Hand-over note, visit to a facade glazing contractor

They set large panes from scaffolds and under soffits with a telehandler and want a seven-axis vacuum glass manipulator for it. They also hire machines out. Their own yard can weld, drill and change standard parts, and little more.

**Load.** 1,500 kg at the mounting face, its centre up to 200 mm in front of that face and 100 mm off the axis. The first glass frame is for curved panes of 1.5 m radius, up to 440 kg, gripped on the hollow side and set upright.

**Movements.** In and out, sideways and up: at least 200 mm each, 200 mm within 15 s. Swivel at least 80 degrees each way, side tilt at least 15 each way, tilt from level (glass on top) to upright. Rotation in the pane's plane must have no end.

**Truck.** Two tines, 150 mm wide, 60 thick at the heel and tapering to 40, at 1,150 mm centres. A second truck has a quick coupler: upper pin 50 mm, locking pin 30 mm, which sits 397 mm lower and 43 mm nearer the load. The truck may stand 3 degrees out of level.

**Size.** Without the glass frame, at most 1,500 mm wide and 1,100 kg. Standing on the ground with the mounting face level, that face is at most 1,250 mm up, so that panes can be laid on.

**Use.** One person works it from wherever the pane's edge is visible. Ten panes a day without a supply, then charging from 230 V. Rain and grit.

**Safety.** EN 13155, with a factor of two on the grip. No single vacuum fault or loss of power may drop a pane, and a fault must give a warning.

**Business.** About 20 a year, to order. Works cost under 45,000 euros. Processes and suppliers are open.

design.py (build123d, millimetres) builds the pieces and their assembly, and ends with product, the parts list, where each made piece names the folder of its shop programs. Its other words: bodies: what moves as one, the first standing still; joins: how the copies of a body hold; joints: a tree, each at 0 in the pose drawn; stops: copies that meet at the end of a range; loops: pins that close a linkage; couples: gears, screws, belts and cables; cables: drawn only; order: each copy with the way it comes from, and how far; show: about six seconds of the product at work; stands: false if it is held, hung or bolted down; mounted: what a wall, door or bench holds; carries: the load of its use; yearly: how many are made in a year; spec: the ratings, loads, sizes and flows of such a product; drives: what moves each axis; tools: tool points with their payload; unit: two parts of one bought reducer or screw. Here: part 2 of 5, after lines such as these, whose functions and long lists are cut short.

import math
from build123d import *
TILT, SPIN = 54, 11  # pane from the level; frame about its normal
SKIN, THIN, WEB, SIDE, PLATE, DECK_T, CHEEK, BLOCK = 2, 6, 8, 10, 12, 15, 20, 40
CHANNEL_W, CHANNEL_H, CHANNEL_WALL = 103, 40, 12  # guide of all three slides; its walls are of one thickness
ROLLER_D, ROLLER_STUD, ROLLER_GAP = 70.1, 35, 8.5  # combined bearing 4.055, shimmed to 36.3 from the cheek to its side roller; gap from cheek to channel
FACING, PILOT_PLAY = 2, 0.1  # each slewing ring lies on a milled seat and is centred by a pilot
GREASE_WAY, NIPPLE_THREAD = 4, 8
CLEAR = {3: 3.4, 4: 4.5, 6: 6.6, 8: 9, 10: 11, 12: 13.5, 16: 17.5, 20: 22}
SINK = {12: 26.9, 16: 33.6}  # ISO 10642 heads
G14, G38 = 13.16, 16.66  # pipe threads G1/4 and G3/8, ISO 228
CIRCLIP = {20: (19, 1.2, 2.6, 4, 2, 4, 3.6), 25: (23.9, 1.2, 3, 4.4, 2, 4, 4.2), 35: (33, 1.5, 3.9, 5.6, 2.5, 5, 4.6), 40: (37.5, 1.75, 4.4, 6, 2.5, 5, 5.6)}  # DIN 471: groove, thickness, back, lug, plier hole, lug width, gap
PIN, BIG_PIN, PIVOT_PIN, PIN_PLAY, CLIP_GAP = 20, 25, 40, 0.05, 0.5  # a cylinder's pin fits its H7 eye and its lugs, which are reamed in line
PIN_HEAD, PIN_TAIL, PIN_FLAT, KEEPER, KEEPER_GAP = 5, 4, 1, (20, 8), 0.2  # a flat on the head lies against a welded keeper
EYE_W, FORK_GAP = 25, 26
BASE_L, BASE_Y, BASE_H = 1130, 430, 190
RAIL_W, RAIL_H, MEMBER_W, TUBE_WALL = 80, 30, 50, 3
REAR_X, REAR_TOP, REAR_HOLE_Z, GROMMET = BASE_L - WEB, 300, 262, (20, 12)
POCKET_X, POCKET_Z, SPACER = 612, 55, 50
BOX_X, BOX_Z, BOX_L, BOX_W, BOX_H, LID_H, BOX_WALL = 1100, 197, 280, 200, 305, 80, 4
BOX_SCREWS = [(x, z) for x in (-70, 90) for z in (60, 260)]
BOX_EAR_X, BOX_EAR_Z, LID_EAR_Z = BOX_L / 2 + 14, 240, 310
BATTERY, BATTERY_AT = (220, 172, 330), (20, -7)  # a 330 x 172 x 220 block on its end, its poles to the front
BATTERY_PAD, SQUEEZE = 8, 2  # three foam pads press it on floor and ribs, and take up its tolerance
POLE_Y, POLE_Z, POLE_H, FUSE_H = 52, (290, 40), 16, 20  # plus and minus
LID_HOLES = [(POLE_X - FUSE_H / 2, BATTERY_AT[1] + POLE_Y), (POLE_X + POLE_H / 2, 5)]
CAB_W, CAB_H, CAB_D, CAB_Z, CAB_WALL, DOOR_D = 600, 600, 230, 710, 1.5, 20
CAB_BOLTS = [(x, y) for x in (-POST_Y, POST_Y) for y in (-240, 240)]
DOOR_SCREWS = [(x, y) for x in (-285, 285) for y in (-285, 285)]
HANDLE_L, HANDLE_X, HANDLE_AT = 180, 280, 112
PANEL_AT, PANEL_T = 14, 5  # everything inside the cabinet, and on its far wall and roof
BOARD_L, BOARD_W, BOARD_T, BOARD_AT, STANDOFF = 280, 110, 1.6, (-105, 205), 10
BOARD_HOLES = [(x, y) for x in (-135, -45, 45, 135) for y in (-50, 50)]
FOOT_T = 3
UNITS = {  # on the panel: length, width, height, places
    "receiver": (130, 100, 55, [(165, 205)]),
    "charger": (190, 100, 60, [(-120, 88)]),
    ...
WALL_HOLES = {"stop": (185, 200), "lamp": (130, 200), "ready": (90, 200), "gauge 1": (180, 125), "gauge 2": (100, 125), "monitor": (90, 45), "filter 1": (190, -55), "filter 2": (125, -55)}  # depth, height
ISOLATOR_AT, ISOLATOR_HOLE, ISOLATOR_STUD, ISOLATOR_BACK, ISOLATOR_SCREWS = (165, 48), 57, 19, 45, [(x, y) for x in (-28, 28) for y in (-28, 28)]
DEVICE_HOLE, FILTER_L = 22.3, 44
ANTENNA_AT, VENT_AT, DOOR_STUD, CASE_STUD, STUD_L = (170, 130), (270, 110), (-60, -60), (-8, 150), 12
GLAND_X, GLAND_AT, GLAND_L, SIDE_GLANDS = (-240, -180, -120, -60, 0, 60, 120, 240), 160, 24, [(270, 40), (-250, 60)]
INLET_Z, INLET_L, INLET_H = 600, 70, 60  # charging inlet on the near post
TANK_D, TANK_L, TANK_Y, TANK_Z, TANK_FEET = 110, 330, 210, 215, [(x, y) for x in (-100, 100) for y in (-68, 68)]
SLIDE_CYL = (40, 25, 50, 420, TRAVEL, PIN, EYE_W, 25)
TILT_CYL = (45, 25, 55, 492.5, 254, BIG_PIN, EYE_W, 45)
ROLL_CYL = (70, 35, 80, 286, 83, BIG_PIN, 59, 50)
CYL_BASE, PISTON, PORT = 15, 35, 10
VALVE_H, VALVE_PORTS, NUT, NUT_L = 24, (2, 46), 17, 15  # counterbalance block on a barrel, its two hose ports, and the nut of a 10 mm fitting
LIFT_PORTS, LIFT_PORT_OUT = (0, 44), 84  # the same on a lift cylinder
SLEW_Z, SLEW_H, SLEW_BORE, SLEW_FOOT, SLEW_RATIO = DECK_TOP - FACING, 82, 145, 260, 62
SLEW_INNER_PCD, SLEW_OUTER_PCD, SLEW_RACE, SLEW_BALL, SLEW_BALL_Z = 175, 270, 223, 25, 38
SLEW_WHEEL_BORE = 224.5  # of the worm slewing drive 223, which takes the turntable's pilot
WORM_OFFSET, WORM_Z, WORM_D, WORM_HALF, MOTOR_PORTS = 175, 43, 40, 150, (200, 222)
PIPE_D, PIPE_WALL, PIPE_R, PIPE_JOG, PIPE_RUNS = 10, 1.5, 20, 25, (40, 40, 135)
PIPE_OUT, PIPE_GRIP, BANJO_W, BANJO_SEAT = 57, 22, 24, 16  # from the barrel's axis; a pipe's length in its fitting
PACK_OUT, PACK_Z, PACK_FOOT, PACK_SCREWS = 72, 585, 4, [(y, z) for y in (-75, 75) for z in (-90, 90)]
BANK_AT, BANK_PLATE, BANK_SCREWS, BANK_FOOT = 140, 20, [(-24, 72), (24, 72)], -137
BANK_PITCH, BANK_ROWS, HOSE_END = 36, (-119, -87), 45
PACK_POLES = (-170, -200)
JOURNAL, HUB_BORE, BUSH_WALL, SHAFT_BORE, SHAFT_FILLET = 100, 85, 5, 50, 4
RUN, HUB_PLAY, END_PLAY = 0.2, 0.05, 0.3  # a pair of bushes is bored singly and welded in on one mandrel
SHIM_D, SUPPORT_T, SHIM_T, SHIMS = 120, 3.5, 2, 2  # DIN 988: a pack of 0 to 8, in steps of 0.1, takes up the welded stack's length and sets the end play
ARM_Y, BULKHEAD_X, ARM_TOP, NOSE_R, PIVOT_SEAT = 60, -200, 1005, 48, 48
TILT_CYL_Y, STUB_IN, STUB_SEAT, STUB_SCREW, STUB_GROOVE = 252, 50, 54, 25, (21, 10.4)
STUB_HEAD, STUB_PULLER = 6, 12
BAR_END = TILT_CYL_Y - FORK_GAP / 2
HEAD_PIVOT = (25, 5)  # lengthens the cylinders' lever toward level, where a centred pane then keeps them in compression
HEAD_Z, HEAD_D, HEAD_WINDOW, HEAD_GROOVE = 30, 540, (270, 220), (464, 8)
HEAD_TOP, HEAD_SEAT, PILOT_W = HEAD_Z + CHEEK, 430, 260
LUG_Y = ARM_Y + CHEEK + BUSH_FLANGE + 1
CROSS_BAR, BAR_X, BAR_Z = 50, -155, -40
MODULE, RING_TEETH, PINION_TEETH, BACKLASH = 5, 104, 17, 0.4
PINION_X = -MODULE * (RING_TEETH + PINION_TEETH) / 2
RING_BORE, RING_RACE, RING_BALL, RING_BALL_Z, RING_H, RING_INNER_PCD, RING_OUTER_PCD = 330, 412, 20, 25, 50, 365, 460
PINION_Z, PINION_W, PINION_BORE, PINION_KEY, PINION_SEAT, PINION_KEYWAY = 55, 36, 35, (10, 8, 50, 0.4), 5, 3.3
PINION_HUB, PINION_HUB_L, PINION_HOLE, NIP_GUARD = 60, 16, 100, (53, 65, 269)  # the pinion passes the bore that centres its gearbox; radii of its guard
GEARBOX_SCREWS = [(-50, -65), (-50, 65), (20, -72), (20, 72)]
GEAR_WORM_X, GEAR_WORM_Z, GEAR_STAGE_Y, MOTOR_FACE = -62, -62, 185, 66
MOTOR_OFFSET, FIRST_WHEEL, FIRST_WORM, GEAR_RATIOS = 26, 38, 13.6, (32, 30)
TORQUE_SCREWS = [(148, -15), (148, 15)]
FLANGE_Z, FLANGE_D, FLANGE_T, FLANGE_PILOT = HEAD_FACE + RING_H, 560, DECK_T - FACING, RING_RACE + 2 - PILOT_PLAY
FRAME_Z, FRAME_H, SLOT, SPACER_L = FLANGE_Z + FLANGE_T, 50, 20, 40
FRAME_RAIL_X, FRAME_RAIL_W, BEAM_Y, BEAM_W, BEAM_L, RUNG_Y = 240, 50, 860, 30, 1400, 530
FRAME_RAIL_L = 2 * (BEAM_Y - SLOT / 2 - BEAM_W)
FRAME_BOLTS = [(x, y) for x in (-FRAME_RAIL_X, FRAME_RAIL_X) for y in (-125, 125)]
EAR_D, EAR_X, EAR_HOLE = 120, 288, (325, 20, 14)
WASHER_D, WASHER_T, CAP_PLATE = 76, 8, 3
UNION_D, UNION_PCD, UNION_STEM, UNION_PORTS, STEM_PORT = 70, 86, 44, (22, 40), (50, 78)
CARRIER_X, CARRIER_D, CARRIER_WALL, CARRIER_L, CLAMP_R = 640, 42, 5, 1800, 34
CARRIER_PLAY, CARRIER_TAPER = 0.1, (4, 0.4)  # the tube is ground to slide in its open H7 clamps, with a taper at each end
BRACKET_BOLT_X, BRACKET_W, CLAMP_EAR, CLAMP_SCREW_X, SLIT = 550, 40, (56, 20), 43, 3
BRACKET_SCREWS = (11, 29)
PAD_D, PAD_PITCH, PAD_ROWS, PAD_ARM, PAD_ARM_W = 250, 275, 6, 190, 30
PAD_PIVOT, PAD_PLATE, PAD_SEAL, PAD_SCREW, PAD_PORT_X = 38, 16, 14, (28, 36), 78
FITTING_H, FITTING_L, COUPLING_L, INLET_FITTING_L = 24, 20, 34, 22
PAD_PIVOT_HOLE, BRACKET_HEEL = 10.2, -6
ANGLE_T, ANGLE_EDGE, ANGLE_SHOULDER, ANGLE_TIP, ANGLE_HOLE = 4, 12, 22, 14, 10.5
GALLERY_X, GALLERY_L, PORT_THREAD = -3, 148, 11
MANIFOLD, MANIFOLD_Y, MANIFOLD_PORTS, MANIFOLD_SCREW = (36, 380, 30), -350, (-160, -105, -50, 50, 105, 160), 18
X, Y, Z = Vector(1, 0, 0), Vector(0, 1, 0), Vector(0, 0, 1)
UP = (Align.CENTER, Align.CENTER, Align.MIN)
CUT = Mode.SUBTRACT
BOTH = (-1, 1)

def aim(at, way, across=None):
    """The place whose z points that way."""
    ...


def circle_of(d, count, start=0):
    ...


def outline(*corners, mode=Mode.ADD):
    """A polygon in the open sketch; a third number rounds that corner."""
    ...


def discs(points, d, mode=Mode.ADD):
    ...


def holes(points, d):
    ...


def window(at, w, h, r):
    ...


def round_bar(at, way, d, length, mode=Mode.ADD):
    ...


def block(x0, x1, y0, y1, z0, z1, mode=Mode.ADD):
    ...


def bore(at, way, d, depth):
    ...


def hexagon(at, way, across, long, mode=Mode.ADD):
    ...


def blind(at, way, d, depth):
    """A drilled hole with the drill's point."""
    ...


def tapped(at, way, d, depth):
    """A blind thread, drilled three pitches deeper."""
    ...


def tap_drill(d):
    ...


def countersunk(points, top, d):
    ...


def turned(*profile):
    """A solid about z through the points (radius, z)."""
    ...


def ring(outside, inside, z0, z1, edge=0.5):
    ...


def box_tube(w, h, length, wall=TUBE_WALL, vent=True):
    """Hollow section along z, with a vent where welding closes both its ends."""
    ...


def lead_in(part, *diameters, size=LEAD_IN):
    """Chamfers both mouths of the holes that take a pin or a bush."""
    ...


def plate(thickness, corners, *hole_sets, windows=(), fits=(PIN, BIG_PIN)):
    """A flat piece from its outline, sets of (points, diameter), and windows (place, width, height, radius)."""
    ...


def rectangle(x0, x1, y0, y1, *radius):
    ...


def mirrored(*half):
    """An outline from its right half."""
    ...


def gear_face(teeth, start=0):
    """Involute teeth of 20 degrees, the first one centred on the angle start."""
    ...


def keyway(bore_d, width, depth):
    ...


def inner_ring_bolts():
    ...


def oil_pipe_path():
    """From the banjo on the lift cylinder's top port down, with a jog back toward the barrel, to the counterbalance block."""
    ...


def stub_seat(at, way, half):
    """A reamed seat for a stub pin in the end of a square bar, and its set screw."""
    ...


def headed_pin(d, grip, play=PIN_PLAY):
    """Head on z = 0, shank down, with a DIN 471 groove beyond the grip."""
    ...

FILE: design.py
def pivot_grease_ways():
    """From each end of the pivot pin to the middle of a bush: (end, way in, depth)."""
    middle, bush_y = -LUG_Y - CHEEK, ARM_Y + CHEEK / 2
    tip = 2 * middle - CLIP_GAP - CIRCLIP[PIVOT_PIN][1] - 0.1 - PIN_TAIL
    return [(Z * PIN_HEAD, -Z, PIN_HEAD - middle - bush_y), (Z * tip, Z, middle - bush_y - tip)]


def make_pivot_pin():
    with BuildPart() as pin:
        add(headed_pin(PIVOT_PIN, 2 * (LUG_Y + CHEEK), RUN))
        for end, way, depth in pivot_grease_ways():
            blind(end, way, tap_drill(6), depth + 3)
            bore(end, way, 6, NIPPLE_THREAD)
            bore(end + way * depth, -X, GREASE_WAY, PIVOT_PIN)
    return pin.part


def stub_blank():
    """A set screw stands in its groove."""
    r, end, neck = (BIG_PIN - PIN_PLAY) / 2, -FORK_GAP - STUB_IN, STUB_GROOVE[0] / 2
    far, near = [side * STUB_GROOVE[1] / 2 - FORK_GAP - STUB_SCREW for side in BOTH]
    return turned((0, STUB_HEAD), (17, STUB_HEAD), (18, STUB_HEAD - 1), (18, 0), (r, 0), (r, near), (neck, near), (neck, far), (r, far), (r, end + 1), (r - 1, end), (0, end))


def make_stub_pin():
    """The thread in its head takes a puller."""
    with BuildPart() as pin:
        add(stub_blank())
        tapped((0, 0, STUB_HEAD), -Z, 12, STUB_PULLER)
    return pin.part


# Head

def pilot_flats(d):
    """Two flats keep a wide pilot within one set-up of the mill."""
    for side in BOTH:
        with Locations((0, side * (PILOT_W + d) / 4)):
            Rectangle(math.sqrt(d ** 2 - PILOT_W ** 2) + 10, (d - PILOT_W) / 2)


def make_head_plate():
    with BuildPart() as head:
        with BuildSketch():
            Circle(HEAD_D / 2)
            outline((-200, -130), (PINION_X - 75, -90, 25), (PINION_X - 75, 90, 25), (-200, 130))
            window((0, 0), *HEAD_WINDOW, 25)
            holes(circle_of(RING_INNER_PCD, 12, 15), 12)
            holes([(PINION_X + x, y) for x, y in GEARBOX_SCREWS], CLEAR[10])
            holes([(PINION_X, 0)], PINION_HOLE)
            holes(TORQUE_SCREWS, 8)
        extrude(amount=CHEEK)
        with BuildSketch(Plane.XY.offset(CHEEK)):  # the ring's seat, round its pilot
            Circle(HEAD_SEAT / 2)
            Circle((RING_BORE - PILOT_PLAY) / 2, mode=CUT)
            pilot_flats(RING_BORE)
        extrude(amount=-FACING, mode=CUT)
        with BuildSketch():
            Circle((HEAD_GROOVE[0] + HEAD_GROOVE[1]) / 2)
            Circle((HEAD_GROOVE[0] - HEAD_GROOVE[1]) / 2, mode=CUT)
        extrude(amount=FACING, mode=CUT)
    return head.part


def make_head_lug():
    x, z = HEAD_PIVOT
    with BuildPart() as ear:
        with BuildSketch():
            outline((-212, HEAD_Z), (-212, BAR_Z - 47, 30), (-115, BAR_Z - 47, 30), (x + 30, z - 46, 60), (205, 12, 10), (205, HEAD_Z), (x + 50, HEAD_Z), (x + 22, z + 43, 20), (x - 22, z + 43, 20), (x - 50, HEAD_Z))
            holes([HEAD_PIVOT], PIVOT_PIN)
            window((BAR_X - 1, BAR_Z), CROSS_BAR + 2, CROSS_BAR + 5, 2)  # the bar is welded against its upper edge
        extrude(amount=CHEEK)
        lead_in(ear, PIVOT_PIN)
    return ear.part


def make_cross_bar():
    with BuildPart() as bar:
        Box(CROSS_BAR, CROSS_BAR, 2 * BAR_END)
        for side in BOTH:
            stub_seat((0, 0, side * BAR_END), Z * -side, CROSS_BAR / 2)
    return bar.part


def make_pinion():
    with BuildPart() as pinion:
        with BuildSketch() as face:
            add(gear_face(PINION_TEETH))
            fillet([v for v in face.vertices() if math.hypot(v.X, v.Y) < MODULE * (PINION_TEETH / 2 - 1.2)], 0.55 * MODULE)
            Circle(PINION_BORE / 2, mode=CUT)
        extrude(amount=PINION_W)
        with BuildSketch():
            Circle(PINION_HUB / 2)
            Circle(PINION_BORE / 2, mode=CUT)
        extrude(amount=-PINION_HUB_L)
        lead_in(pinion, PINION_BORE)
        with BuildSketch():
            keyway(PINION_BORE, PINION_KEY[0], PINION_KEYWAY)
        extrude(amount=PINION_W, both=True, mode=CUT)
    return pinion.part


def make_pinion_guard():
    """Rings the pinion up to the gear's tips; the flange covers the nip from above."""
    inner, outer, clear = NIP_GUARD
    with BuildPart() as guard:
        with BuildSketch():
            Circle(outer)
            Circle(inner, mode=CUT)
            holes([(-PINION_X, 0)], 2 * clear)
        extrude(amount=BLOCK)
    return guard.part


def make_torque_arm():
    """Its slot takes the tang of the rotary union."""
    with BuildPart() as arm:
        with BuildSketch():
            outline((-24, -20, 10), (110, -20, 20), (130, -28, 20), (161, -28, 5), (161, 28, 5), (130, 28, 20), (110, 20, 20), (-24, 20, 10))
            window((0, 0), 25, 11, 1)
            holes(TORQUE_SCREWS, CLEAR[8])
        extrude(amount=WEB)
    return arm.part


# Suction frame

def make_flange():
    """Its back is faced round a pilot that enters the gear ring."""
    x, y, d = EAR_HOLE
    ears = [(math.copysign(EAR_X, a), b) for a, b in FRAME_BOLTS]
    with BuildPart() as flange:
        with BuildSketch():
            Circle(FLANGE_D / 2)
            discs(ears, EAR_D)
            holes([(math.copysign(x, a), b + side * y) for a, b in ears for side in BOTH], d)
            holes(FRAME_BOLTS, 12)
            holes(circle_of(UNION_PCD, 4, 45), 6)
            holes([(0, 0)], UNION_STEM + 6)
            holes(circle_of(250, 4, 45), 110)
        extrude(amount=DECK_T)
        with BuildSketch():
            Circle(FLANGE_D)
            Circle(FLANGE_PILOT / 2, mode=CUT)
            pilot_flats(FLANGE_PILOT)
        extrude(amount=FACING, mode=CUT)
        countersunk(circle_of(RING_OUTER_PCD, 12, 15), DECK_T, 12)
    return flange.part


def make_frame_rail():
    return box_tube(FRAME_RAIL_W, FRAME_H, FRAME_RAIL_L)


def make_cross_beam():
    return box_tube(BEAM_W, FRAME_H, BEAM_L - 2 * CAP_PLATE)


def make_beam_cap():
    return plate(CAP_PLATE, rectangle(-BEAM_W / 2, BEAM_W / 2, -FRAME_H / 2, FRAME_H / 2, 2 * TUBE_WALL))


def make_rung():
    return box_tube(40, 30, 2 * (FRAME_RAIL_X - SLOT / 2 - FRAME_RAIL_W))


def make_slot_spacer():
    with BuildPart() as spacer:
        Box(SLOT, SPACER_L, FRAME_H - 14)
    return spacer.part


def make_manifold_pad():
    return plate(SIDE, rectangle(-17, 17, -45, 45, 4), ([(0, -MANIFOLD_SCREW), (0, MANIFOLD_SCREW)], 6))


def make_manifold():
    """One gallery from each end, for the two circuits; three ports from each toward +x."""
    deep, long, high = MANIFOLD
    with BuildPart() as bar:
        Box(deep, long, high)
        for side in BOTH:
            blind((GALLERY_X, side * long / 2, 0), Y * -side, tap_drill(G38), GALLERY_L)
            bore((GALLERY_X, side * long / 2, 0), Y * -side, G38, PORT_THREAD)
            bore((deep / 2, side * MANIFOLD_SCREW, 0), -X, CLEAR[6], deep)
        for y in MANIFOLD_PORTS:
            bore((deep / 2, y, 0), -X, tap_drill(G14), deep / 2 - GALLERY_X)
            bore((deep / 2, y, 0), -X, G14, PORT_THREAD)
    return bar.part


def make_clamp_washer():
    with BuildPart() as washer:
        with BuildSketch():
            Circle(WASHER_D / 2)
            Circle(CLEAR[12] / 2, mode=CUT)
        extrude(amount=WASHER_T)
    return washer.part


def make_carrier_tube():
    a, b, (long, deep) = CARRIER_D / 2 - CARRIER_WALL, (CARRIER_D - CARRIER_PLAY) / 2, CARRIER_TAPER
    return turned((a, 0), (b - deep, 0), (b, long), (b, CARRIER_L - long), (b - deep, CARRIER_L), (a, CARRIER_L))


def clamp_slit(side, width, depth, screws, d):
    """Slit and screw holes of a clamp round the carrier tube; the screws come from +y."""
    block(0, side * (CLAMP_EAR[0] + 1), -SLIT / 2, SLIT / 2, 0, width, CUT)
    for z in screws:
        bore((side * CLAMP_SCREW_X, CLAMP_EAR[1], z), -Y, CLEAR[d], CLAMP_EAR[1])
        bore((side * CLAMP_SCREW_X, 0, z), -Y, d, depth)


def clamp_corners(sketch):
    """Where the ear and the foot leave a clamp's ring: the cutter's radius stays."""
    return [v for v in sketch.vertices() if abs(math.hypot(v.X, v.Y) - CLAMP_R) < 0.01 and abs(v.X) > 20]


def make_tube_bracket():
    (ear, high), heel = CLAMP_EAR, BRACKET_BOLT_X - CARRIER_X - 35
    with BuildPart() as bracket:
        with BuildSketch() as side:
            Circle(CLAMP_R)
            outline((heel, -CLAMP_R, 2), (ear, -CLAMP_R, 2), (ear, high, 2), (0, high), (0, BRACKET_HEEL), (heel, BRACKET_HEEL, 5))
            fillet(clamp_corners(side), 8)
            Circle(CARRIER_D / 2, mode=CUT)
        extrude(amount=BRACKET_W)
        lead_in(bracket, CARRIER_D)
        clamp_slit(1, BRACKET_W, CLAMP_R, BRACKET_SCREWS, 10)
        bore((BRACKET_BOLT_X - CARRIER_X, 0, BRACKET_W / 2), -Y, 12, CLAMP_R)
    return bracket.part


def make_pad_arm():
    (ear, high), tip = CLAMP_EAR, 20
    sin = (CLAMP_R - tip) / PAD_ARM
    cos = math.sqrt(1 - sin * sin)
    with BuildPart() as arm:
        with BuildSketch() as side:
            with BuildLine():
                for way in BOTH:
                    Line((CLAMP_R * sin, way * CLAMP_R * cos), (PAD_ARM + tip * sin, way * tip * cos))
                ThreePointArc((CLAMP_R * sin, CLAMP_R * cos), (-CLAMP_R, 0), (CLAMP_R * sin, -CLAMP_R * cos))
                ThreePointArc((PAD_ARM + tip * sin, tip * cos), (PAD_ARM + tip, 0), (PAD_ARM + tip * sin, -tip * cos))
            make_face()
            outline((-ear, -high, 2), (0, -high), (0, high), (-ear, high, 2))
            fillet(clamp_corners(side), 8)
            Circle(CARRIER_D / 2, mode=CUT)
            holes([(PAD_ARM, 0)], PAD_PIVOT_HOLE)
        extrude(amount=PAD_ARM_W)
        lead_in(arm, CARRIER_D)
        clamp_slit(-1, PAD_ARM_W, high, [PAD_ARM_W / 2], 8)
    return arm.part


def make_pad_angle():
    """Its foot lies on the pad (z = 0), its leg on the arm (y = 0)."""
    t, (sx, sy), tip = ANGLE_T, PAD_SCREW, ANGLE_TIP
    wide, toe = sx + ANGLE_EDGE, sy - PAD_ARM_W / 2 + ANGLE_EDGE
    with BuildPart() as angle:
        with BuildSketch(Plane.YZ):
            outline((0, 0, 2 * t), (toe, 0), (toe, t), (t, t, t), (t, PAD_PIVOT + tip), (0, PAD_PIVOT + tip))
        extrude(amount=wide, both=True)
        with BuildSketch(Plane.XZ):
            outline(*mirrored((wide, 0), (wide, ANGLE_SHOULDER), (tip, PAD_PIVOT + tip)))
            holes([(0, PAD_PIVOT)], ANGLE_HOLE)
        extrude(amount=toe, both=True, mode=Mode.INTERSECT)
        for side in BOTH:
            bore((side * sx, sy - PAD_ARM_W / 2, 0), Z, CLEAR[8], t)
    return angle.part


# Cabinet: x toward the near side, y up, z from the back wall to the door

def feet(kind):
    """Screw places of every unit of that kind on the panel."""
    long, _, _, places = UNITS[kind]
    return [(x + side * (long / 2 + 7), y) for x, y in places for side in BOTH]


def board_posts():
    return [(BOARD_AT[0] + x, BOARD_AT[1] + y) for x, y in BOARD_HOLES]


def make_panel():
    half = mirrored((265, -275, 3), (265, -262), (290, -262, 3), (290, -12, 3), (280, -12, 3), (280, 12, 3), (290, 12, 3), (290, 262, 3), (265, 262), (265, 275, 3))  # passes the cover's bosses and the earth stud
    return plate(PANEL_T, half, (CAB_BOLTS, CLEAR[8]), ([p for kind in UNITS for p in feet(kind)], 4), (board_posts(), 3))


def make_driver_board():
    return plate(BOARD_T, rectangle(-BOARD_L / 2, BOARD_L / 2, -BOARD_W / 2, BOARD_W / 2), (BOARD_HOLES, 3.2))


# Bought: cylinders, drawn closed along +x with the rear pin along y

def cylinder_eye(x, way, size):
    _, _, _, _, _, pin, wide, neck = size
    round_bar((x, -wide / 2, 0), Y, 2 * pin, wide)
    block(x, x + way * (neck + 1), -EYE_W / 2, EYE_W / 2, -0.7 * pin, 0.7 * pin)
    bore((x, -wide / 2, 0), Y, pin, wide)


def cylinder_ports(size):
    stroke, neck = size[4], size[7]
    return neck + CYL_BASE + PORT / 2 + 2, neck + CYL_BASE + PISTON + stroke - PORT / 2 - 2


def barrel(size):
    d, rod, tube, closed, stroke, _, _, neck = size
    front = closed - neck - 10
    with BuildPart() as case:
        round_bar((neck, 0, 0), X, tube, front - neck)
        chamfer(case.edges().filter_by(GeomType.CIRCLE), 2)
        cylinder_eye(0, 1, size)
        bore((neck + CYL_BASE, 0, 0), X, d, PISTON + stroke)
        bore((neck + CYL_BASE, 0, 0), X, rod + 0.1, front)
    return case.part


def valved_barrel(size):
    """Both hoses go to the counterbalance block on its base port, and a steel pipe from there to the rod port."""
    (rear, front), r = cylinder_ports(size), size[2] / 2
    end, middle = rear + 62, r + VALVE_H / 2
    with BuildPart() as case:
        add(barrel(size))
        block(rear - 14, end, -20, 20, r - 4, r + VALVE_H)
        block(front - 11, front + 11, -11, 11, r - 4, r + VALVE_H)
        round_bar((end, 0, middle), X, PIPE_D, front - end)
        hexagon((end, 0, middle), X, NUT, NUT_L)
        hexagon((front - 11, 0, middle), -X, NUT, NUT_L)
        for side, x in zip(BOTH, VALVE_PORTS):
            hexagon((rear + 24, side * 20, middle), Y * side, NUT, 6)
            bore((rear + x, 0, r + VALVE_H), -Z, PORT, 12)
    return case.part


def piston_rod(size):
    d, rod, _, closed, _, _, _, neck = size
    with BuildPart() as ram:
        round_bar((neck + CYL_BASE, 0, 0), X, d - 0.1, PISTON)
        round_bar((neck + CYL_BASE, 0, 0), X, rod, closed - 2 * neck - CYL_BASE)
        cylinder_eye(closed, -1, size)
    return ram.part


def make_slide_barrel():
    return valved_barrel(SLIDE_CYL)


def make_lift_barrel():
    """With the counterbalance block at its foot, the fitting for the oil pipe, and the port for its banjo."""
    (rear, front), tip, face = cylinder_ports(SLIDE_CYL), oil_pipe_path() @ 1, PIPE_OUT - BANJO_W / 2
    seat, out = front - BANJO_SEAT + tip.Z, LIFT_PORT_OUT - NUT_L
    with BuildPart() as case:
        add(barrel(SLIDE_CYL))
        block(rear - 18, seat, SLIDE_CYL[2] / 2 - 4, out, -20, 20)
        block(seat, rear + LIFT_PORTS[1] + 11, out - 20, out, -10, 10)
        hexagon((seat, PIPE_OUT + tip.X, 0), X, NUT, PIPE_GRIP)
        bore((seat, PIPE_OUT + tip.X, 0), X, PIPE_D, PIPE_GRIP)
        for side, x in zip(BOTH, LIFT_PORTS):
            hexagon((rear + 4, face, side * 20), Z * side, NUT, 6)
            hexagon((rear + x, out, 0), Y, NUT, NUT_L)
        round_bar((front, SLIDE_CYL[0] / 2 + 1, 0), Y, 22, face - SLIDE_CYL[0] / 2 - 1)
        bore((front, face, 0), -Y, G14, 14)
    return case.part


def make_banjo():
    """From the port's face; the pipe comes in along x, through its nut."""
    with BuildPart() as body:
        Cylinder(11, BANJO_W, align=UP)
        round_bar((0, 0, BANJO_W / 2), X, 14, BANJO_SEAT + PIPE_GRIP)
        hexagon((BANJO_SEAT + PIPE_GRIP, 0, BANJO_W / 2), -X, NUT, NUT_L)
        bore((BANJO_SEAT, 0, BANJO_W / 2), X, PIPE_D, PIPE_GRIP)
        bore((0, 0, BANJO_W / 2), X, PIPE_D - 2 * PIPE_WALL, BANJO_SEAT)
        bore((0, 0, 0), Z, G14 + 0.3, BANJO_W)
    return body.part


def make_banjo_bolt():
    with BuildPart() as bolt:
        hexagon((0, 0, 0), Z, 19, 7)
        round_bar((0, 0, 0), -Z, G14, BANJO_W + 11)
        bore((0, 0, -BANJO_W / 2 + 4), -Z, 7, BANJO_W)
        bore((0, 0, -BANJO_W / 2), X, 6, G14)
    return bolt.part


def make_slide_rod():
    return piston_rod(SLIDE_CYL)


def make_roll_barrel():
    return valved_barrel(ROLL_CYL)


def make_roll_rod():
    return piston_rod(ROLL_CYL)


def make_tilt_barrel():
    """A counterbalance block on each port; two pilot pipes let each open the other."""
    (rear, front), z = cylinder_ports(TILT_CYL), TILT_CYL[2] / 2 + PORT
    with BuildPart() as case:
        block(rear - 12, rear + 62, -16, 16, z, z + 26)
        block(front - 30, front + 14, -16, 16, z, z + 26)
        chamfer(case.edges(), 1)
        round_bar((rear - 12, 0, z + 13), -X, 16, 12)
        round_bar((front - 30, 0, z + 17), -X, 14, 12)
        for side, x in zip(BOTH, (rear, front)):
            round_bar((x, 0, TILT_CYL[0] / 2 + 1), Z, 2 * PORT + 2, z - TILT_CYL[0] / 2)
            round_bar((rear + 62, side * 11, z + 5), X, 6, front - rear - 92)
        add(barrel(TILT_CYL))
    return case.part


def make_tilt_rod():
    return piston_rod(TILT_CYL)


# Bought: combined bearing, from the cheek's face toward the channel

def make_roller_stud():
    stud = ROLLER_STUD / 2 - 0.1
    return turned((0, -8), (stud - 1, -8), (stud, -7), (stud, 0), (24, 0), (24, 10.3), (20, 10.3), (20, 31.5), (0, 31.5))


def make_roller_head():
    """Holds the ring and the side roller; it comes off for welding."""
    nose = ROLLER_GAP + CHANNEL_H - CHANNEL_WALL - 0.2
    return turned((0, 31.5), (24, 31.5), (24, 33.5), (13, 33.5), (10, nose), (0, nose))


def make_roller_ring():
    r = ROLLER_D / 2
    return turned((20.05, 10.5), (r - 2, 10.5), (r, 12.5), (r, 31.5), (r - 2, 33.5), (24.2, 33.5), (24.2, 31.3), (20.05, 31.3))


# Bought: worm slewing drive, from the housing's mounting face

def race(d, ball, z):
    with Locations((0, 0, z)):
        Torus(d / 2, ball / 2, mode=CUT)


def ball_row(d, ball, z, count):
    with BuildPart() as row:
        add(ring(d + 1.6, d - 1.6, z - 4, z + 4, 0.2))
        with Locations(*[(x, y, z) for x, y in circle_of(d, count)]):
            Sphere(ball / 2 - 0.03)
    return row.part


def make_swivel_housing():
    y = -WORM_OFFSET
    with BuildPart() as housing:
        with BuildSketch(Plane.XY.offset(FACING + 1)):
            Circle(178)
            outline((-120, -110), (-120, y), (WORM_HALF - 20, y), (WORM_HALF - 20, -110))
        extrude(amount=76 - FACING - 1)
        add(ring(SLEW_FOOT, SLEW_BORE, 0, 5))
        round_bar((-WORM_HALF + 23, y, WORM_Z), X, 66, 2 * WORM_HALF - 23)
        block(WORM_HALF - 16, WORM_HALF, y - 60, y + 50, WORM_Z - 40, WORM_Z + 40)
        bore((0, 0, 13), Z, 336, 80)
        bore((0, 0, 10), Z, 236, 80)
        bore((0, 0, 0), Z, SLEW_BORE, 20)
        bore((-WORM_HALF, y, WORM_Z), X, WORM_D + 0.1, 2 * WORM_HALF)
        for x, y in inner_ring_bolts():
            bore((x, y, 0), Z, CLEAR[16], 10)
    return housing.part


def make_swivel_inner_ring():
    with BuildPart() as inner:
        add(ring(SLEW_RACE - 2, SLEW_BORE, 10, 62))
        race(SLEW_RACE, SLEW_BALL, SLEW_BALL_Z)
        for x, y in inner_ring_bolts():
            bore((x, y, 10), Z, 16, 30)
    return inner.part


def make_swivel_wheel():
    """The outer ring, with the throat in which the worm's teeth run."""
    with BuildPart() as wheel:
        add(ring(325, SLEW_WHEEL_BORE, 15, SLEW_H))
        race(SLEW_RACE, SLEW_BALL, SLEW_BALL_Z)
        race(2 * WORM_OFFSET, WORM_D + 1, WORM_Z)
        for x, y in circle_of(SLEW_OUTER_PCD, 16):
            bore((x, y, SLEW_H), -Z, 16, 26)
    return wheel.part


def make_swivel_balls():
    return ball_row(SLEW_RACE, SLEW_BALL, SLEW_BALL_Z, 24)


def make_swivel_seal():
    return ring(346, 325.2, 76, 79)


def make_swivel_worm():
    """Along z, with the motor's shaft at the top and the brake's disc below."""
    return turned((0, -WORM_HALF + 8), (28, -WORM_HALF + 8), (28, -WORM_HALF + 22.8), (WORM_D / 2, -WORM_HALF + 22.8), (WORM_D / 2, WORM_HALF - 0.2), (12.5, WORM_HALF - 0.2), (12.5, WORM_HALF + 45), (0, WORM_HALF + 45))


def make_swivel_motor():
    z = WORM_HALF
    with BuildPart() as motor:
        add(turned((12.55, z), (40, z), (40, z + 14), (37, z + 16), (37, z + 85), (40, z + 88), (40, z + 135), (38, z + 138), (38, z + 160), (34, z + 166), (0, z + 166), (0, z + 46), (12.55, z + 46)))
        block(20, 46, -16, 16, MOTOR_PORTS[0] - 12, MOTOR_PORTS[1] + 12)
        for port in MOTOR_PORTS:
            bore((46, 0, port), -X, PORT, 12)
    return motor.part


def make_swivel_brake():
    z = -WORM_HALF + 23
    return turned((0, z - 34), (30, z - 34), (33, z - 31), (33, z), (28.5, z), (28.5, z - 15.2), (0, z - 15.2))


# Bought: rotation ring, from the head plate's face

def make_fixed_ring():
    with BuildPart() as inner:
        add(ring(RING_RACE - 2, RING_BORE, 0, RING_H - 7))
        race(RING_RACE, RING_BALL, RING_BALL_Z)
        with Locations(*[(x, y, RING_H - 7) for x, y in circle_of(RING_INNER_PCD, 12, 15)]):
            CounterBoreHole(CLEAR[12] / 2, 10, 18)
    return inner.part


def make_gear_ring():
    with BuildPart() as outer:
        with BuildSketch(Plane.XY.offset(6)):
            add(gear_face(RING_TEETH, 180 - SPIN + 180 / RING_TEETH))
            Circle(RING_RACE / 2 + 1, mode=CUT)
        extrude(amount=RING_H - 6)
        race(RING_RACE, RING_BALL, RING_BALL_Z)
        for x, y in circle_of(RING_OUTER_PCD, 12, 15):
            bore((x, y, RING_H), -Z, 12, 24)
    return outer.part


def make_ring_balls():
    return ball_row(RING_RACE, RING_BALL, RING_BALL_Z, 36)

# Bought: rotation gearbox, from its output axis on the head plate's back

def make_gearbox_case():
    x, z = GEAR_WORM_X, GEAR_WORM_Z
    with BuildPart() as case:
        with BuildSketch():
            with Locations((-10, 0)):
                RectangleRounded(120, 166, 14)
        extrude(amount=-22)
        round_bar((0, 0, 0), -Z, 136, 104)
        add(ring(PINION_HOLE - 0.05, 45.1, -1, 5))
        round_bar((x, -GEAR_STAGE_Y, z), Y, 84, 2 * GEAR_STAGE_Y)
        for side in BOTH:
            for y, d, long in ((108, 104, 10), (128, 104, 8), (GEAR_STAGE_Y - 35, 122, 62), (GEAR_STAGE_Y + 27, 84, 8), (GEAR_STAGE_Y + 35, 40, 8)):
                round_bar((x, side * y, z), Y * side, d, long)
            for a, b in circle_of(102, 4, 45):
                round_bar((x + a, side * (GEAR_STAGE_Y + 27), z + b), Y * side, 12, 6)
            round_bar((x, side * GEAR_STAGE_Y, z + MOTOR_OFFSET), X, 66, MOTOR_FACE)
            with BuildSketch(Plane.XZ.offset(-side * (GEAR_STAGE_Y + 35))):  # ribs of the end cover
                with Locations((x, z)):
                    with PolarLocations(29, 4):
                        Rectangle(22, 5)
            extrude(amount=5, dir=Y * side)
            with BuildSketch(Plane.XZ.offset(-side * 60)):  # ribs along the worm's tube
                with Locations((x, z)):
                    with PolarLocations(44, 3, start_angle=180, angular_range=90, endpoint=True):
                        Rectangle(10, 6)
            extrude(amount=GEAR_STAGE_Y - 35 - 60, dir=Y * side)
        round_bar((0, 0, -104), -Z, 116, 3)  # the wheel's cover and its screw heads
        round_bar((0, 0, -107), -Z, 60, 4)
        for a, b in circle_of(96, 6, 30):
            hexagon((a, b, -107), -Z, 10, 4)
        bore((0, 0, z - 16), Z, 108, 32)
        bore((0, 0, -95), Z, 45.1, 110)
        bore((x, -GEAR_STAGE_Y - 21, z), Y, 20.1, 2 * GEAR_STAGE_Y + 42)
        for side in BOTH:
            bore((x, side * GEAR_STAGE_Y - 8.2, z), Y, FIRST_WHEEL + 4, 16.4)
            bore((x + MOTOR_FACE, side * GEAR_STAGE_Y, z + MOTOR_OFFSET), -X, FIRST_WORM + 1, MOTOR_FACE + 20)
        for a, b in GEARBOX_SCREWS:
            bore((a, b, 0), -Z, 10, 18)
    return case.part


def make_gearbox_worm():
    """The second stage's worm, with a wheel of the first stage at each end."""
    with BuildPart() as worm:
        round_bar((GEAR_WORM_X, -GEAR_STAGE_Y - 20, GEAR_WORM_Z), Y, 20, 2 * GEAR_STAGE_Y + 40)
        for side in BOTH:
            round_bar((GEAR_WORM_X, side * GEAR_STAGE_Y - 8, GEAR_WORM_Z), Y, FIRST_WHEEL, 16)
    return worm.part


def make_gearbox_shaft():
    """Output shaft with its worm wheel; DIN 6885 keyseat and DIN 471 groove."""
    z, seat, r = GEAR_WORM_Z, PINION_Z - PINION_HUB_L - HEAD_Z, PINION_BORE / 2 - 0.01
    top, (groove, thick, *_) = seat + PINION_HUB_L + PINION_W + 0.1, CIRCLIP[PINION_BORE]
    with BuildPart() as shaft:
        add(turned((0, -94), (22.5, -94), (22.5, z - 15.8), (51.5, z - 15.8), (51.5, z + 15.8), (22.5, z + 15.8), (22.5, seat), (r, seat), (r, top), (groove / 2, top), (groove / 2, top + thick + 0.1),
                   (r, top + thick + 0.1), (r, top + 4.5), (r - 0.8, top + 5.3), (0, top + 5.3)))
        with BuildSketch(Plane.YZ.offset(PINION_BORE / 2 - PINION_SEAT)):
            with Locations((0, seat + (PINION_HUB_L + PINION_W) / 2)):
                SlotOverall(PINION_KEY[2], PINION_KEY[0], rotation=90)
        extrude(amount=PINION_KEY[1], mode=CUT)
    return shaft.part


def make_rotation_motor():
    """Can, magnets and end shields."""
    return turned((5.05, 0), (31, 0), (31, 100), (27, 104), (10, 104), (10, 109), (0, 109), (0, 105), (5.05, 105), (5.05, 96), (27, 96), (27, 76), (21, 76), (21, 14), (27, 14), (27, 8), (5.05, 8))


def make_rotation_rotor():
    """Worm, armature and commutator on one shaft."""
    worm = FIRST_WORM / 2
    return turned((0, -MOTOR_FACE - 18), (worm, -MOTOR_FACE - 18), (worm, -MOTOR_FACE + 18), (5, -MOTOR_FACE + 18), (5, 8.2), (9, 8.2), (9, 14), (20.5, 14), (20.5, 76), (11, 76), (11, 95.8), (5, 95.8), (5, 104), (0, 104))


# Bought: rotary union, from the flange's face

def make_union_housing():
    with BuildPart() as housing:
        add(turned((15.05, 0), (52, 0), (52, 8), (UNION_D / 2, 8), (UNION_D / 2, 62), (UNION_D / 2 - 2, 64), (0, 64), (0, 56), (19, 56), (19, 49.8), (15.05, 49.8)))
        for x, y in circle_of(UNION_PCD, 4, 45):
            bore((x, y, 0), Z, CLEAR[6], 8)
        for z in UNION_PORTS:
            for side in BOTH:
                round_bar((side * (UNION_D / 2 - 2), 0, z), X * side, 16, 16)
            bore((-UNION_D, 0, z), X, 8, 2 * UNION_D)
    return housing.part


def stem_port(side):
    return Vector(math.cos(math.radians(STEM_PORT[0])), side * math.sin(math.radians(STEM_PORT[0])))


def make_union_stem():
    foot, inlet = HEAD_TOP + WEB - FRAME_Z, Z * (STEM_PORT[1] - FRAME_Z)
    with BuildPart() as stem:
        add(turned((0, foot), (UNION_STEM / 2, foot), (UNION_STEM / 2, -0.2), (15, -0.2), (15, 50), (18.8, 50), (18.8, 55.8), (0, 55.8)))
        block(-12, 12, -5.2, 5.2, foot - WEB + 1, foot)
        for side, z in zip(BOTH, UNION_PORTS):
            way = stem_port(side)
            bore(way * 7 + inlet - Z * 6, Z, 9, z - inlet.Z + 12)
            bore(way * 7 + inlet, way, 8, 20)
            bore(way * 7 + Z * z, way, 6, 12)
            add(ring(32, 25, z - 4, z + 4), mode=CUT)
    return stem.part


# Bought: pads and their fittings; a pad from its back, facing +z

def pad_screws():
    return [(a * PAD_SCREW[0], b * PAD_SCREW[1]) for a in BOTH for b in BOTH]


def make_pad_plate():
    with BuildPart() as back:
        add(turned((0, 0), (92, 0), (104, 8), (106, 8), (106, PAD_PLATE), (0, PAD_PLATE)))
        for x, y in pad_screws():
            bore((x, y, 0), Z, 8, 14)
        bore((PAD_PORT_X, 0, 0), Z, G14, 10)
        bore((PAD_PORT_X, 0, 0), Z, 8, PAD_PLATE)
    return back.part


def make_pad_seal():
    """Lip, concentric support ribs and air channels."""
    z, face = PAD_PLATE, PAD_PLATE + PAD_SEAL
    ribs = [p for r in (88, 62, 40, 18) for p in ((r + 6, z + 3), (r + 4, z + 9), (r - 4, z + 9), (r - 6, z + 3))]
    with BuildPart() as seal:
        add(turned((0, z), (106, z), (106, 8), (111, 8), (114, z + 2), (PAD_D / 2, face - 2), (PAD_D / 2, face), (PAD_D / 2 - 6, face), (104, z + 3), *ribs, (0, z + 3)))
        block(-98, 98, -3, 3, z + 3, face, CUT)
        block(-3, 3, -98, 98, z + 3, face, CUT)
        bore((PAD_PORT_X, 0, z), Z, 8, PAD_SEAL)
    return seal.part


def fitting(thread, body, long):
    with BuildPart() as nipple:
        with BuildSketch():
            RegularPolygon(thread / 2 + 2, 6, major_radius=False)
        extrude(amount=6)
        round_bar((0, 0, 0), -Z, thread, 8)
        round_bar((0, 0, 6), Z, body, long - 6)
        bore((0, 0, -8), Z, 8, long + 8)
    return nipple.part


def make_coupling():
    return fitting(G14, 16, COUPLING_L)


def make_inlet():
    return fitting(G38, 16, INLET_FITTING_L)


def make_tube_plug():
    a, b = CARRIER_D / 2 - CARRIER_WALL, CARRIER_D / 2
    return turned((0, 4), (b - 2, 4), (b, 2), (b, 0), (a - 0.5, 0), (a + 0.5, -4), (a + 0.5, -10), (a - 1, -13), (a - 4, -13), (a - 4, 1), (0, 1))


def pad_fitting(*ways):
    with BuildPart() as body:
        add(fitting(G14, 15, FITTING_H - 9))
        block(-9, 9, -9, 9, FITTING_H - 9, FITTING_H + 9)
        for way in ways:
            round_bar((0, 0, FITTING_H), way, 15, FITTING_L)
        for way in (*ways, -Z):
            bore(Z * FITTING_H - way * 3, way, 8, FITTING_L + 3)
    return body.part


def make_pad_elbow():
    return pad_fitting(Y)


def make_pad_cross():
    return pad_fitting(Y, -Y, Z)


# Bought: power pack, from the tower's rear wall; x across, y up

def make_power_pack():
    """Foot, centre block with the gear pump, motor on one side and tank on the other."""
    with BuildPart() as pack:
        with BuildSketch():
            RectangleRounded(180, 210, 10)
            holes(PACK_SCREWS, CLEAR[8])
        extrude(amount=PACK_FOOT)
        block(-40, 40, -66, 85, PACK_FOOT, BANK_AT)
        for x, d, long in ((40, 112, 26), (66, 124, 140), (206, 130, 50), (256, 110, 6)):
            round_bar((-x, 0, PACK_OUT), -X, d, long)
        round_bar((-230, 0, PACK_OUT), Y, 30, 76)  # brush cover
        for x in PACK_POLES:
            round_bar((x, 0, PACK_OUT), -Y, 16, 74)
        with Locations(aim((40, 0, PACK_OUT), X)):
            add(turned((63, 0), (66, 0), (66, 250, 14), (0, 250), (0, 247), (63, 247, 11)))
        round_bar((230, 64, PACK_OUT), Y, 36, 20)  # filler with breather
        for x, y in BANK_SCREWS:
            bore((x, y, BANK_AT), -Z, 10, 18)
    return pack.part


def bank_port(k):
    """Work ports stand in two rows on the sub-plate's inner face, each pair about its middle; this is the end of a hose's ferrule."""
    column, row = divmod(abs(k) - 1, 2)
    return math.copysign(column + 0.5, k) * BANK_PITCH, BANK_ROWS[row], BANK_AT - HOSE_END


def make_valve_bank():
    """Six sections with a coil at each end, on a sub-plate; lift and tilt have their ports twice."""
    z = BANK_AT + BANK_PLATE
    with BuildPart() as bank:
        with BuildSketch(Plane.XY.offset(BANK_AT)):
            outline(*mirrored((150, BANK_FOOT), (150, 10), (40, 10), (40, 85)))
            holes(BANK_SCREWS, CLEAR[10])
        extrude(amount=BANK_PLATE)
        for k in range(6):
            x = (k - 2.5) * 48
            block(x - 23, x + 23, -72, 2, z, z + 44)
            round_bar((x, -124, z + 22), Y, 38, 178)
        for k in range(1, 9):
            for side in BOTH:
                x, y, _ = bank_port(side * k)
                hexagon((x, y, BANK_AT), -Z, NUT, 22)
                round_bar((x, y, BANK_AT), -Z, 15, HOSE_END)
    return bank.part


# Bought: battery box, from the middle of its floor

def make_battery_box():
    bx, by = BATTERY_AT
    front = bx - BATTERY[0] / 2
    with BuildPart() as case:
        with BuildSketch():
            RectangleRounded(BOX_L, BOX_W, 8)
        extrude(amount=BOX_H)
        for k in range(-3, 4):
            block(k * 34 - 4, k * 34 + 4, -BOX_W / 2, -BOX_W / 2 - 6, 30, 230)
        for side in BOTH:
            block(side * BOX_L / 2, side * (BOX_EAR_X + 14), -BOX_W / 2 + 10, -BOX_W / 2 + 50, BOX_EAR_Z - 28, BOX_EAR_Z)
            bore((side * BOX_EAR_X, -BOX_W / 2 + 30, BOX_EAR_Z), -Z, 8, 24)
        block(-BOX_L / 2 + BOX_WALL, BOX_L / 2 - BOX_WALL, -BOX_W / 2 + BOX_WALL, BOX_W / 2 - BOX_WALL, BOX_WALL, BOX_H, CUT)
        for side in BOTH:  # ribs that locate the battery
            flank = by + side * BATTERY[1] / 2
            block(front - 6, front, flank - side * 16, side * BOX_W / 2, BOX_WALL, BOX_H - 20)
            for x in (-50, 15) if side > 0 else (-60, 80):
                block(x - 3, x + 3, flank + (BATTERY_PAD - SQUEEZE) * (side > 0), side * BOX_W / 2, BOX_WALL, BOX_H - 20)
        for x, z in BOX_SCREWS:
            bore((x, BOX_W / 2, z), -Y, CLEAR[8], BOX_WALL)
    return case.part


def make_battery_lid():
    top = BOX_H + LID_H
    with BuildPart() as lid:
        with BuildSketch(Plane.XY.offset(BOX_H)):
            with Locations((0, -2)):
                RectangleRounded(BOX_L + 8, BOX_W + 4, 8)
        extrude(amount=LID_H)
        fillet(lid.edges().group_by(Axis.Z)[-1], 5)
        for side in BOTH:
            block(side * (BOX_L / 2 + 1), side * (BOX_EAR_X + 14), -BOX_W / 2 + 10, -BOX_W / 2 + 50, LID_EAR_Z - 30, LID_EAR_Z)
            bore((side * BOX_EAR_X, -BOX_W / 2 + 30, LID_EAR_Z), -Z, CLEAR[8], 30)
        for x, y in LID_HOLES:
            bore((x, y, top), -Z, 18, BOX_WALL)
        block(-BOX_L / 2 + BOX_WALL, BOX_L / 2 - BOX_WALL, -BOX_W / 2 + BOX_WALL, BOX_W / 2 - BOX_WALL, BOX_H, top - BOX_WALL, CUT)
        for x in (-30, 70):  # ribs that hold the battery down, through its pad
            block(x - 2, x + 2, -BOX_W / 2, BOX_W / 2 - 1, BOX_WALL + BATTERY[2] + BATTERY_PAD - SQUEEZE, top - 1)
    return lid.part


def make_battery():
    long, wide, high = BATTERY
    with BuildPart() as battery:
        Box(long, wide, high, align=UP)
        fillet(battery.edges().filter_by(Axis.Z), 6)
        for z in POLE_Z:
            round_bar((-long / 2, POLE_Y, z), -X, 18, POLE_H)
            bore((-long / 2 - POLE_H, POLE_Y, z), X, 8, 15)
    return battery.part


def make_battery_pad():
    with BuildPart() as pad:
        Box(150, 120, BATTERY_PAD, align=UP)
    return pad.part


def make_cable_tie():
    with BuildPart() as tie:
        add(ring(16, 13, -4, 4, 0.3))
        block(7, 13, -4, 4, -5, 5)
    return tie.part


def make_terminal_fuse():
    with BuildPart() as fuse:
        Box(20, 20, FUSE_H, align=UP)
        round_bar((0, 0, 0), -Z, 8, 11)
    return fuse.part


# Bought: cabinet and what it holds

def make_cabinet():
    w, h, t = CAB_W / 2, CAB_H / 2, CAB_WALL
    with BuildPart() as case:
        block(-w, w, -h, h, 0, CAB_D)
        block(-w + t, w - t, -h + t, h - t, t, CAB_D, CUT)
        for x, y in CAB_BOLTS:
            round_bar((x, y, 0), Z, 22, PANEL_AT)
            bore((x, y, 0), Z, CLEAR[8], PANEL_AT)
        for x, y in DOOR_SCREWS:
            block(x - 14, x + 14, y - 14, y + 14, CAB_D - 12, CAB_D)
            bore((x, y, CAB_D), -Z, 6, 12)
        for side in BOTH:
            for end in BOTH:
                bore((side * HANDLE_X, h, HANDLE_AT + end * HANDLE_L / 2), -Y, CLEAR[8], t)
        for x in GLAND_X:
            round_bar((x, -h, GLAND_AT), -Y, 26, GLAND_L)
            bore((x, -h + t, GLAND_AT), -Y, 14, 30)
        for y, z in SIDE_GLANDS:
            round_bar((w, y, z), X, 26, GLAND_L)
            bore((w - t, y, z), X, 14, 30)
        round_bar((t - w, *CASE_STUD), X, 6, STUD_L)  # earth
        for z, y in WALL_HOLES.values():
            bore((-w, y, z), X, DEVICE_HOLE, t)
        z, y = ISOLATOR_AT
        bore((-w, y, z), X, ISOLATOR_HOLE, t)
        for dz, dy in ISOLATOR_SCREWS:
            bore((-w, y + dy, z + dz), X, CLEAR[4], t)
        bore((ANTENNA_AT[0], h, ANTENNA_AT[1]), -Y, DEVICE_HOLE, t)
    return case.part


def make_cabinet_door():
    w, h, t = CAB_W / 2 + 3, CAB_H / 2 + 3, CAB_WALL
    with BuildPart() as door:
        block(-w, w, -h, h, 0, DOOR_D)
        fillet(door.edges().filter_by(Axis.Z), 4)
        block(-w + 5, w - 5, -h + 5, h - 5, 0, DOOR_D - t, CUT)
        for x, y in DOOR_SCREWS:
            round_bar((x, y, 0), Z, 16, DOOR_D)
            bore((x, y, 0), Z, CLEAR[6], DOOR_D)
        bore((*VENT_AT, 0), Z, DEVICE_HOLE, DOOR_D)
        round_bar((*DOOR_STUD, DOOR_D - t), -Z, 6, STUD_L)  # earth
    return door.part


def make_handle():
    with BuildPart() as bow:
        with BuildLine(Plane.XZ) as path:
            FilletPolyline((-HANDLE_L / 2, 0), (-HANDLE_L / 2, 44), (HANDLE_L / 2, 44), (HANDLE_L / 2, 0), radius=22)
        with BuildSketch():
            discs([(-HANDLE_L / 2, 0)], 18)
        sweep(path=path.line)
        for side in BOTH:
            bore((side * HANDLE_L / 2, 0, 0), Z, 8, 16)
    return bow.part


def panel_device(head, back, back_l):
    """Held in a hole of the cabinet by its own ring nut; head: its outline in front, (radius, z)."""
    return turned((0, -CAB_WALL - back_l), (back, -CAB_WALL - back_l), (back, -CAB_WALL), (11, -CAB_WALL), (11, 0), *head)


def make_ring_nut():
    return ring(30, 22, 0, 6)


def make_stop_button():
    return panel_device([(15, 0), (15, 14), (9, 14), (9, 22), (20, 22), (20, 32), (14, 38), (0, 40)], 11, 45)


def make_lamp():
    return panel_device([(15, 0), (15, 6), (12, 14), (0, 16)], 11, 40)


def make_isolator():
    """Its two M10 studs stand inside the cabinet."""
    with BuildPart() as switch:
        with BuildSketch():
            RectangleRounded(72, 72, 8)
        extrude(amount=16)
        add(turned((0, 16), (28, 16), (24, 26), (0, 26)))
        block(-7, 7, -27, 27, 26, 44)
        round_bar((0, 0, 0), -Z, ISOLATOR_HOLE - 1, 25)
        for side in BOTH:
            round_bar((side * ISOLATOR_STUD, 0, 0), -Z, 10, ISOLATOR_BACK)
        for x, y in ISOLATOR_SCREWS:
            bore((x, y, 0), Z, 4, 10)
    return switch.part


def make_battery_monitor():
    return panel_device([(26, 0), (26, 12), (23, 12), (23, 10), (0, 10)], 11, 25)


def make_gauge():
    return panel_device([(31.5, 0), (31.5, 28), (29, 28), (29, 26), (0, 26)], 11, 18)


def make_antenna():
    return panel_device([(24, 0), (24, 10), (18, 18), (0, 20)], 11, 14)


def make_vent():
    with BuildPart() as plug:
        add(panel_device([(18, 0), (18, 14), (14, 16), (0, 16)], 11, 12))
        bore((0, 0, 11), -Z, 16, 30)
        bore((0, 0, 7), -Y, 7, 20)
    return plug.part


def footed(kind, boxed=True):
    """A unit's base with its two screw holes, and its plain case."""
    long, wide, high, _ = UNITS.get(kind, kind)
    with BuildPart() as unit:
        with BuildSketch():
            RectangleRounded(long + 28, wide, 4)
            holes([(side * (long / 2 + 7), 0) for side in BOTH], CLEAR[4])
        extrude(amount=FOOT_T)
        if boxed:
            with BuildSketch():
                RectangleRounded(long, wide, 4)
            extrude(amount=high)
    return unit.part


def make_receiver():
    with BuildPart() as radio:
        add(footed("receiver"))
        round_bar((45, 30, 50), Z, 10, 15)  # antenna socket
    return radio.part


def make_charging_inlet():
    return footed((INLET_L, 38, INLET_H, None))


def make_charger():
    return footed("charger")


def make_motor_controller():
    return footed("controller")


def contactor(kind):
    long, _, high, _ = UNITS[kind]
    with BuildPart() as relay:
        add(footed(kind))
        for side in BOTH:
            round_bar((side * long / 4, 0, high), Z, 8, STUD_L)
    return relay.part


def make_contactor():
    return contactor("contactor")


def make_rotation_contactor():
    return contactor("rotation")


def make_fuse_block():
    return footed("fuses")


def make_vacuum_pump():
    with BuildPart() as pump:
        add(footed("pump", False))
        block(10, 82, -36, 36, FOOT_T, 80)
        round_bar((10, 0, 40), -X, 64, 92)
        round_bar((46, 0, 80), Z, 70, 14)
        block(10, 82, -36, 36, 94, 115)
        for x, y in circle_of(80, 4, 45):
            round_bar((46 + x, y, 115), Z, 8, 3)
    return pump.part


def make_vacuum_filter():
    """Outside the cabinet, on a bulkhead port; its bowl hangs upright, with a drain."""
    with BuildPart() as strainer:
        add(panel_device([(15, 0), (15, 4), (0, 4)], 11, 14))
        block(-18, 18, -18, 18, 4, FILTER_L)
        round_bar((0, -18, 24), -Y, 34, 60)
        round_bar((0, -78, 24), -Y, 10, 12)
        bore((0, -20, 24), -Y, 28, 55)
        round_bar((0, -18, 24), -Y, 14, 34)
    return strainer.part


def make_vacuum_valve():
    with BuildPart() as valve:
        add(footed("valve", False))
        block(-45, 45, -18, 18, FOOT_T, 34)
        for side in BOTH:
            round_bar((side * 29, 0, 34), Z, 30, 41)
    return valve.part


def make_vacuum_switch():
    with BuildPart() as switch:
        add(footed("switch", False))
        round_bar((0, 0, FOOT_T), Z, 28, 50)
        block(-9, 9, -25, 25, 53, 80)
    return switch.part


def make_vacuum_tank():
    with BuildPart() as tank:
        round_bar((-TANK_L / 2, 0, TANK_D / 2 + 2), X, TANK_D, TANK_L)
        fillet(tank.edges().filter_by(GeomType.CIRCLE), 25)
        for x in {x for x, _ in TANK_FEET}:
            block(x - 15, x + 15, -80, 80, 0, 4)
        bore((-TANK_L / 2 + 22, 0, TANK_D / 2 + 2), X, TANK_D - 8, TANK_L - 44)
        round_bar((0, 0, TANK_D), Z, 16, 12)
        bore((0, 0, TANK_D - 4), Z, 8, 16)
        round_bar((0, 2 - TANK_D / 2, TANK_D / 2 + 2), -Y, 16, 20)  # drain cock
        for x, y in TANK_FEET:
            bore((x, y, 0), Z, CLEAR[8], 4)
    return tank.part


# Bought: fasteners

def hex_socket(z, across, depth):
    hexagon((0, 0, z - depth), Z, across, depth, CUT)


def cap_screw(d, long):
    head, key = {3: (5.5, 2.5), 4: (7, 3), 6: (10, 5), 8: (13, 6), 10: (16, 8), 12: (18, 10), 16: (24, 14)}[d]
    with BuildPart() as screw:
        add(turned((0, -long), (d / 2 - 0.4, -long), (d / 2, 0.4 - long), (d / 2, 0), (head / 2, 0), (head / 2, 0.9 * d), (head / 2 - 0.1 * d, d), (0, d)))
        hex_socket(d, key, 0.55 * d)
    return screw.part


def flat_screw(d, long, key):
    head = SINK[d]
    with BuildPart() as screw:
        add(turned((0, -long), (d / 2 - 1, -long), (d / 2, 1 - long), (d / 2, (d - head) / 2), (head / 2, 0), (0, 0)))
        hex_socket(0, key, 0.35 * d)
    return screw.part


def set_screw(d, long):
    with BuildPart() as screw:
        add(turned((0, -long), (d / 2 - 0.6, -long), (d / 2, 0.6 - long), (d / 2, 0), (0, 0)))
        hex_socket(0, d / 2, 0.39 * long)
    return screw.part


def shim(thickness):
    with BuildPart() as washer:
        with BuildSketch():
            Circle(SHIM_D / 2)
            Circle(JOURNAL / 2, mode=CUT)
        extrude(amount=thickness)
    return washer.part


def make_flange_bolt():
    with BuildPart() as bolt:
        with BuildSketch():
            RegularPolygon(7.5, 6, major_radius=False)
        extrude(amount=9.6)
        add(turned((0, -20), (4, -20), (5, -18.5), (5, 0), (11.15, 0), (11.15, 1.5), (7.5, 3.4), (0, 3.4)))
    return bolt.part


def lock_nut(d, across, high):
    with BuildPart() as nut:
        with BuildSketch():
            RegularPolygon(across / 2, 6, major_radius=False)
        extrude(amount=0.74 * high)
        Cylinder(0.45 * across, high, align=UP)
        bore((0, 0, 0), Z, d, high)
    return nut.part


def circlip(d):
    groove, thick, back, ear, hole, wide, gap = CIRCLIP[d]
    inner, across = groove / 2, (gap + wide) / 2
    with BuildPart() as clip:
        with BuildSketch() as flat:
            with Locations((0, 0.2 * back)):
                Circle(inner + 0.8 * back)
            with Locations((-across, -0.6 * inner), (across, -0.6 * inner)):
                Rectangle(wide, inner + ear, align=(Align.CENTER, Align.MAX))
            Circle(inner + ear, mode=Mode.INTERSECT)
            Circle(inner, mode=CUT)
            Rectangle(gap, inner + 2 * ear, align=(Align.CENTER, Align.MAX), mode=CUT)
            fillet(flat.vertices(), 0.15 * back)
            down = math.sqrt((inner + ear - hole) ** 2 - across ** 2)
            holes([(-across, -down), (across, -down)], hole)
        extrude(amount=thick)
    return clip.part


def parallel_key(wide, high, long, edge):
    with BuildPart() as key:
        with BuildSketch():
            SlotOverall(long, wide)
        extrude(amount=high)
        chamfer(key.faces().sort_by(Axis.Z)[0].edges() + key.faces().sort_by(Axis.Z)[-1].edges(), edge)
    return key.part


def make_grease_nipple():
    """DIN 71412 A, M6."""
    with BuildPart() as nipple:
        with BuildSketch():
            RegularPolygon(3.5, 6, major_radius=False, rotation=30)
        extrude(amount=3)
        add(turned((0, -5.5), (2.4, -5.5), (3, -4.9), (3, 3), (2.45, 4.4), (2.45, 5.8), (3.25, 6.8), (3.25, 7.9), (1.6, 10.5), (0, 10.5)))
        bore((0, 0, 10), Z, 2, 0.5)
        with Locations((0, 0, 9.6)):
            Sphere(0.9)
        bore((0, 0, -5.5), Z, 2.5, 8.5)
    return nipple.part


def make_grommet():
    a, b = GROMMET[0] / 2, GROMMET[1] / 2
    return turned((b, -3), (a - 0.5, -3), (a + 1, 0), (a, 0), (a, WEB), (a + 3, WEB), (a + 1, WEB + 3), (b, WEB + 3))


def make_standoff():
    with BuildPart() as post:
        with BuildSketch():
            RegularPolygon(2.75, 6, major_radius=False)
        extrude(amount=STANDOFF)
        round_bar((0, 0, 0), -Z, 3, 6)
        bore((0, 0, STANDOFF), -Z, 3, 7)
    return post.part


# Places

def on_x(x):
    """A plate's x and y along y and z; its thickness runs from x on."""
    return Location(Plane.YZ.offset(x))


def on_y(y):
    """A plate's x and y along x and z; its thickness runs from y down."""
    return Location(Plane.XZ.offset(-y))


def sides(inner, thickness):
    return [on_y(-inner), on_y(inner + thickness)]


def outward(side):
    return Rot(0, 0, 90 - 90 * side)


def copies(piece, places):
    return [place * piece for place in places]


def point(place, *at):
    return (place * Pos(*at)).position


def direction(place, way):
    return point(place, *way) - place.position


def strut(foot, head, pin):
    """A cylinder's barrel from its foot toward its head."""
    way = (Vector(head) - Vector(foot)).normalized()
    return aim(foot, way.cross(pin), way)


def run_out(barrels, size, length):
    return [place * Pos(length - size[3], 0, 0) for place in barrels]


def clip_on(pins, grip):
    return [place * Pos(0, 0, -grip - CLIP_GAP - 0.05) * Rot(180, 0, 0) for place in pins]


def tracks(channels, length, parts=1):
    return [place * aim((side * (CHANNEL_W / 2 - CHANNEL_WALL), CHANNEL_WALL, (k + 0.5) * length / parts), X * -side, Z * side) for place in channels for k in range(parts) for side in BOTH]


def side_tracks(columns):
    return [place * aim((0, CHANNEL_WALL, 0), Y, Z) for place in columns]


def on_wall(depth, height):
    """Outside the cabinet's far wall, upright."""
    return CABINET * aim((-CAB_W / 2, height, depth), -X, Z)


POCKETS = [Pos(POCKET_X, side * BASE_Y, 0) * outward(side) for side in BOTH]
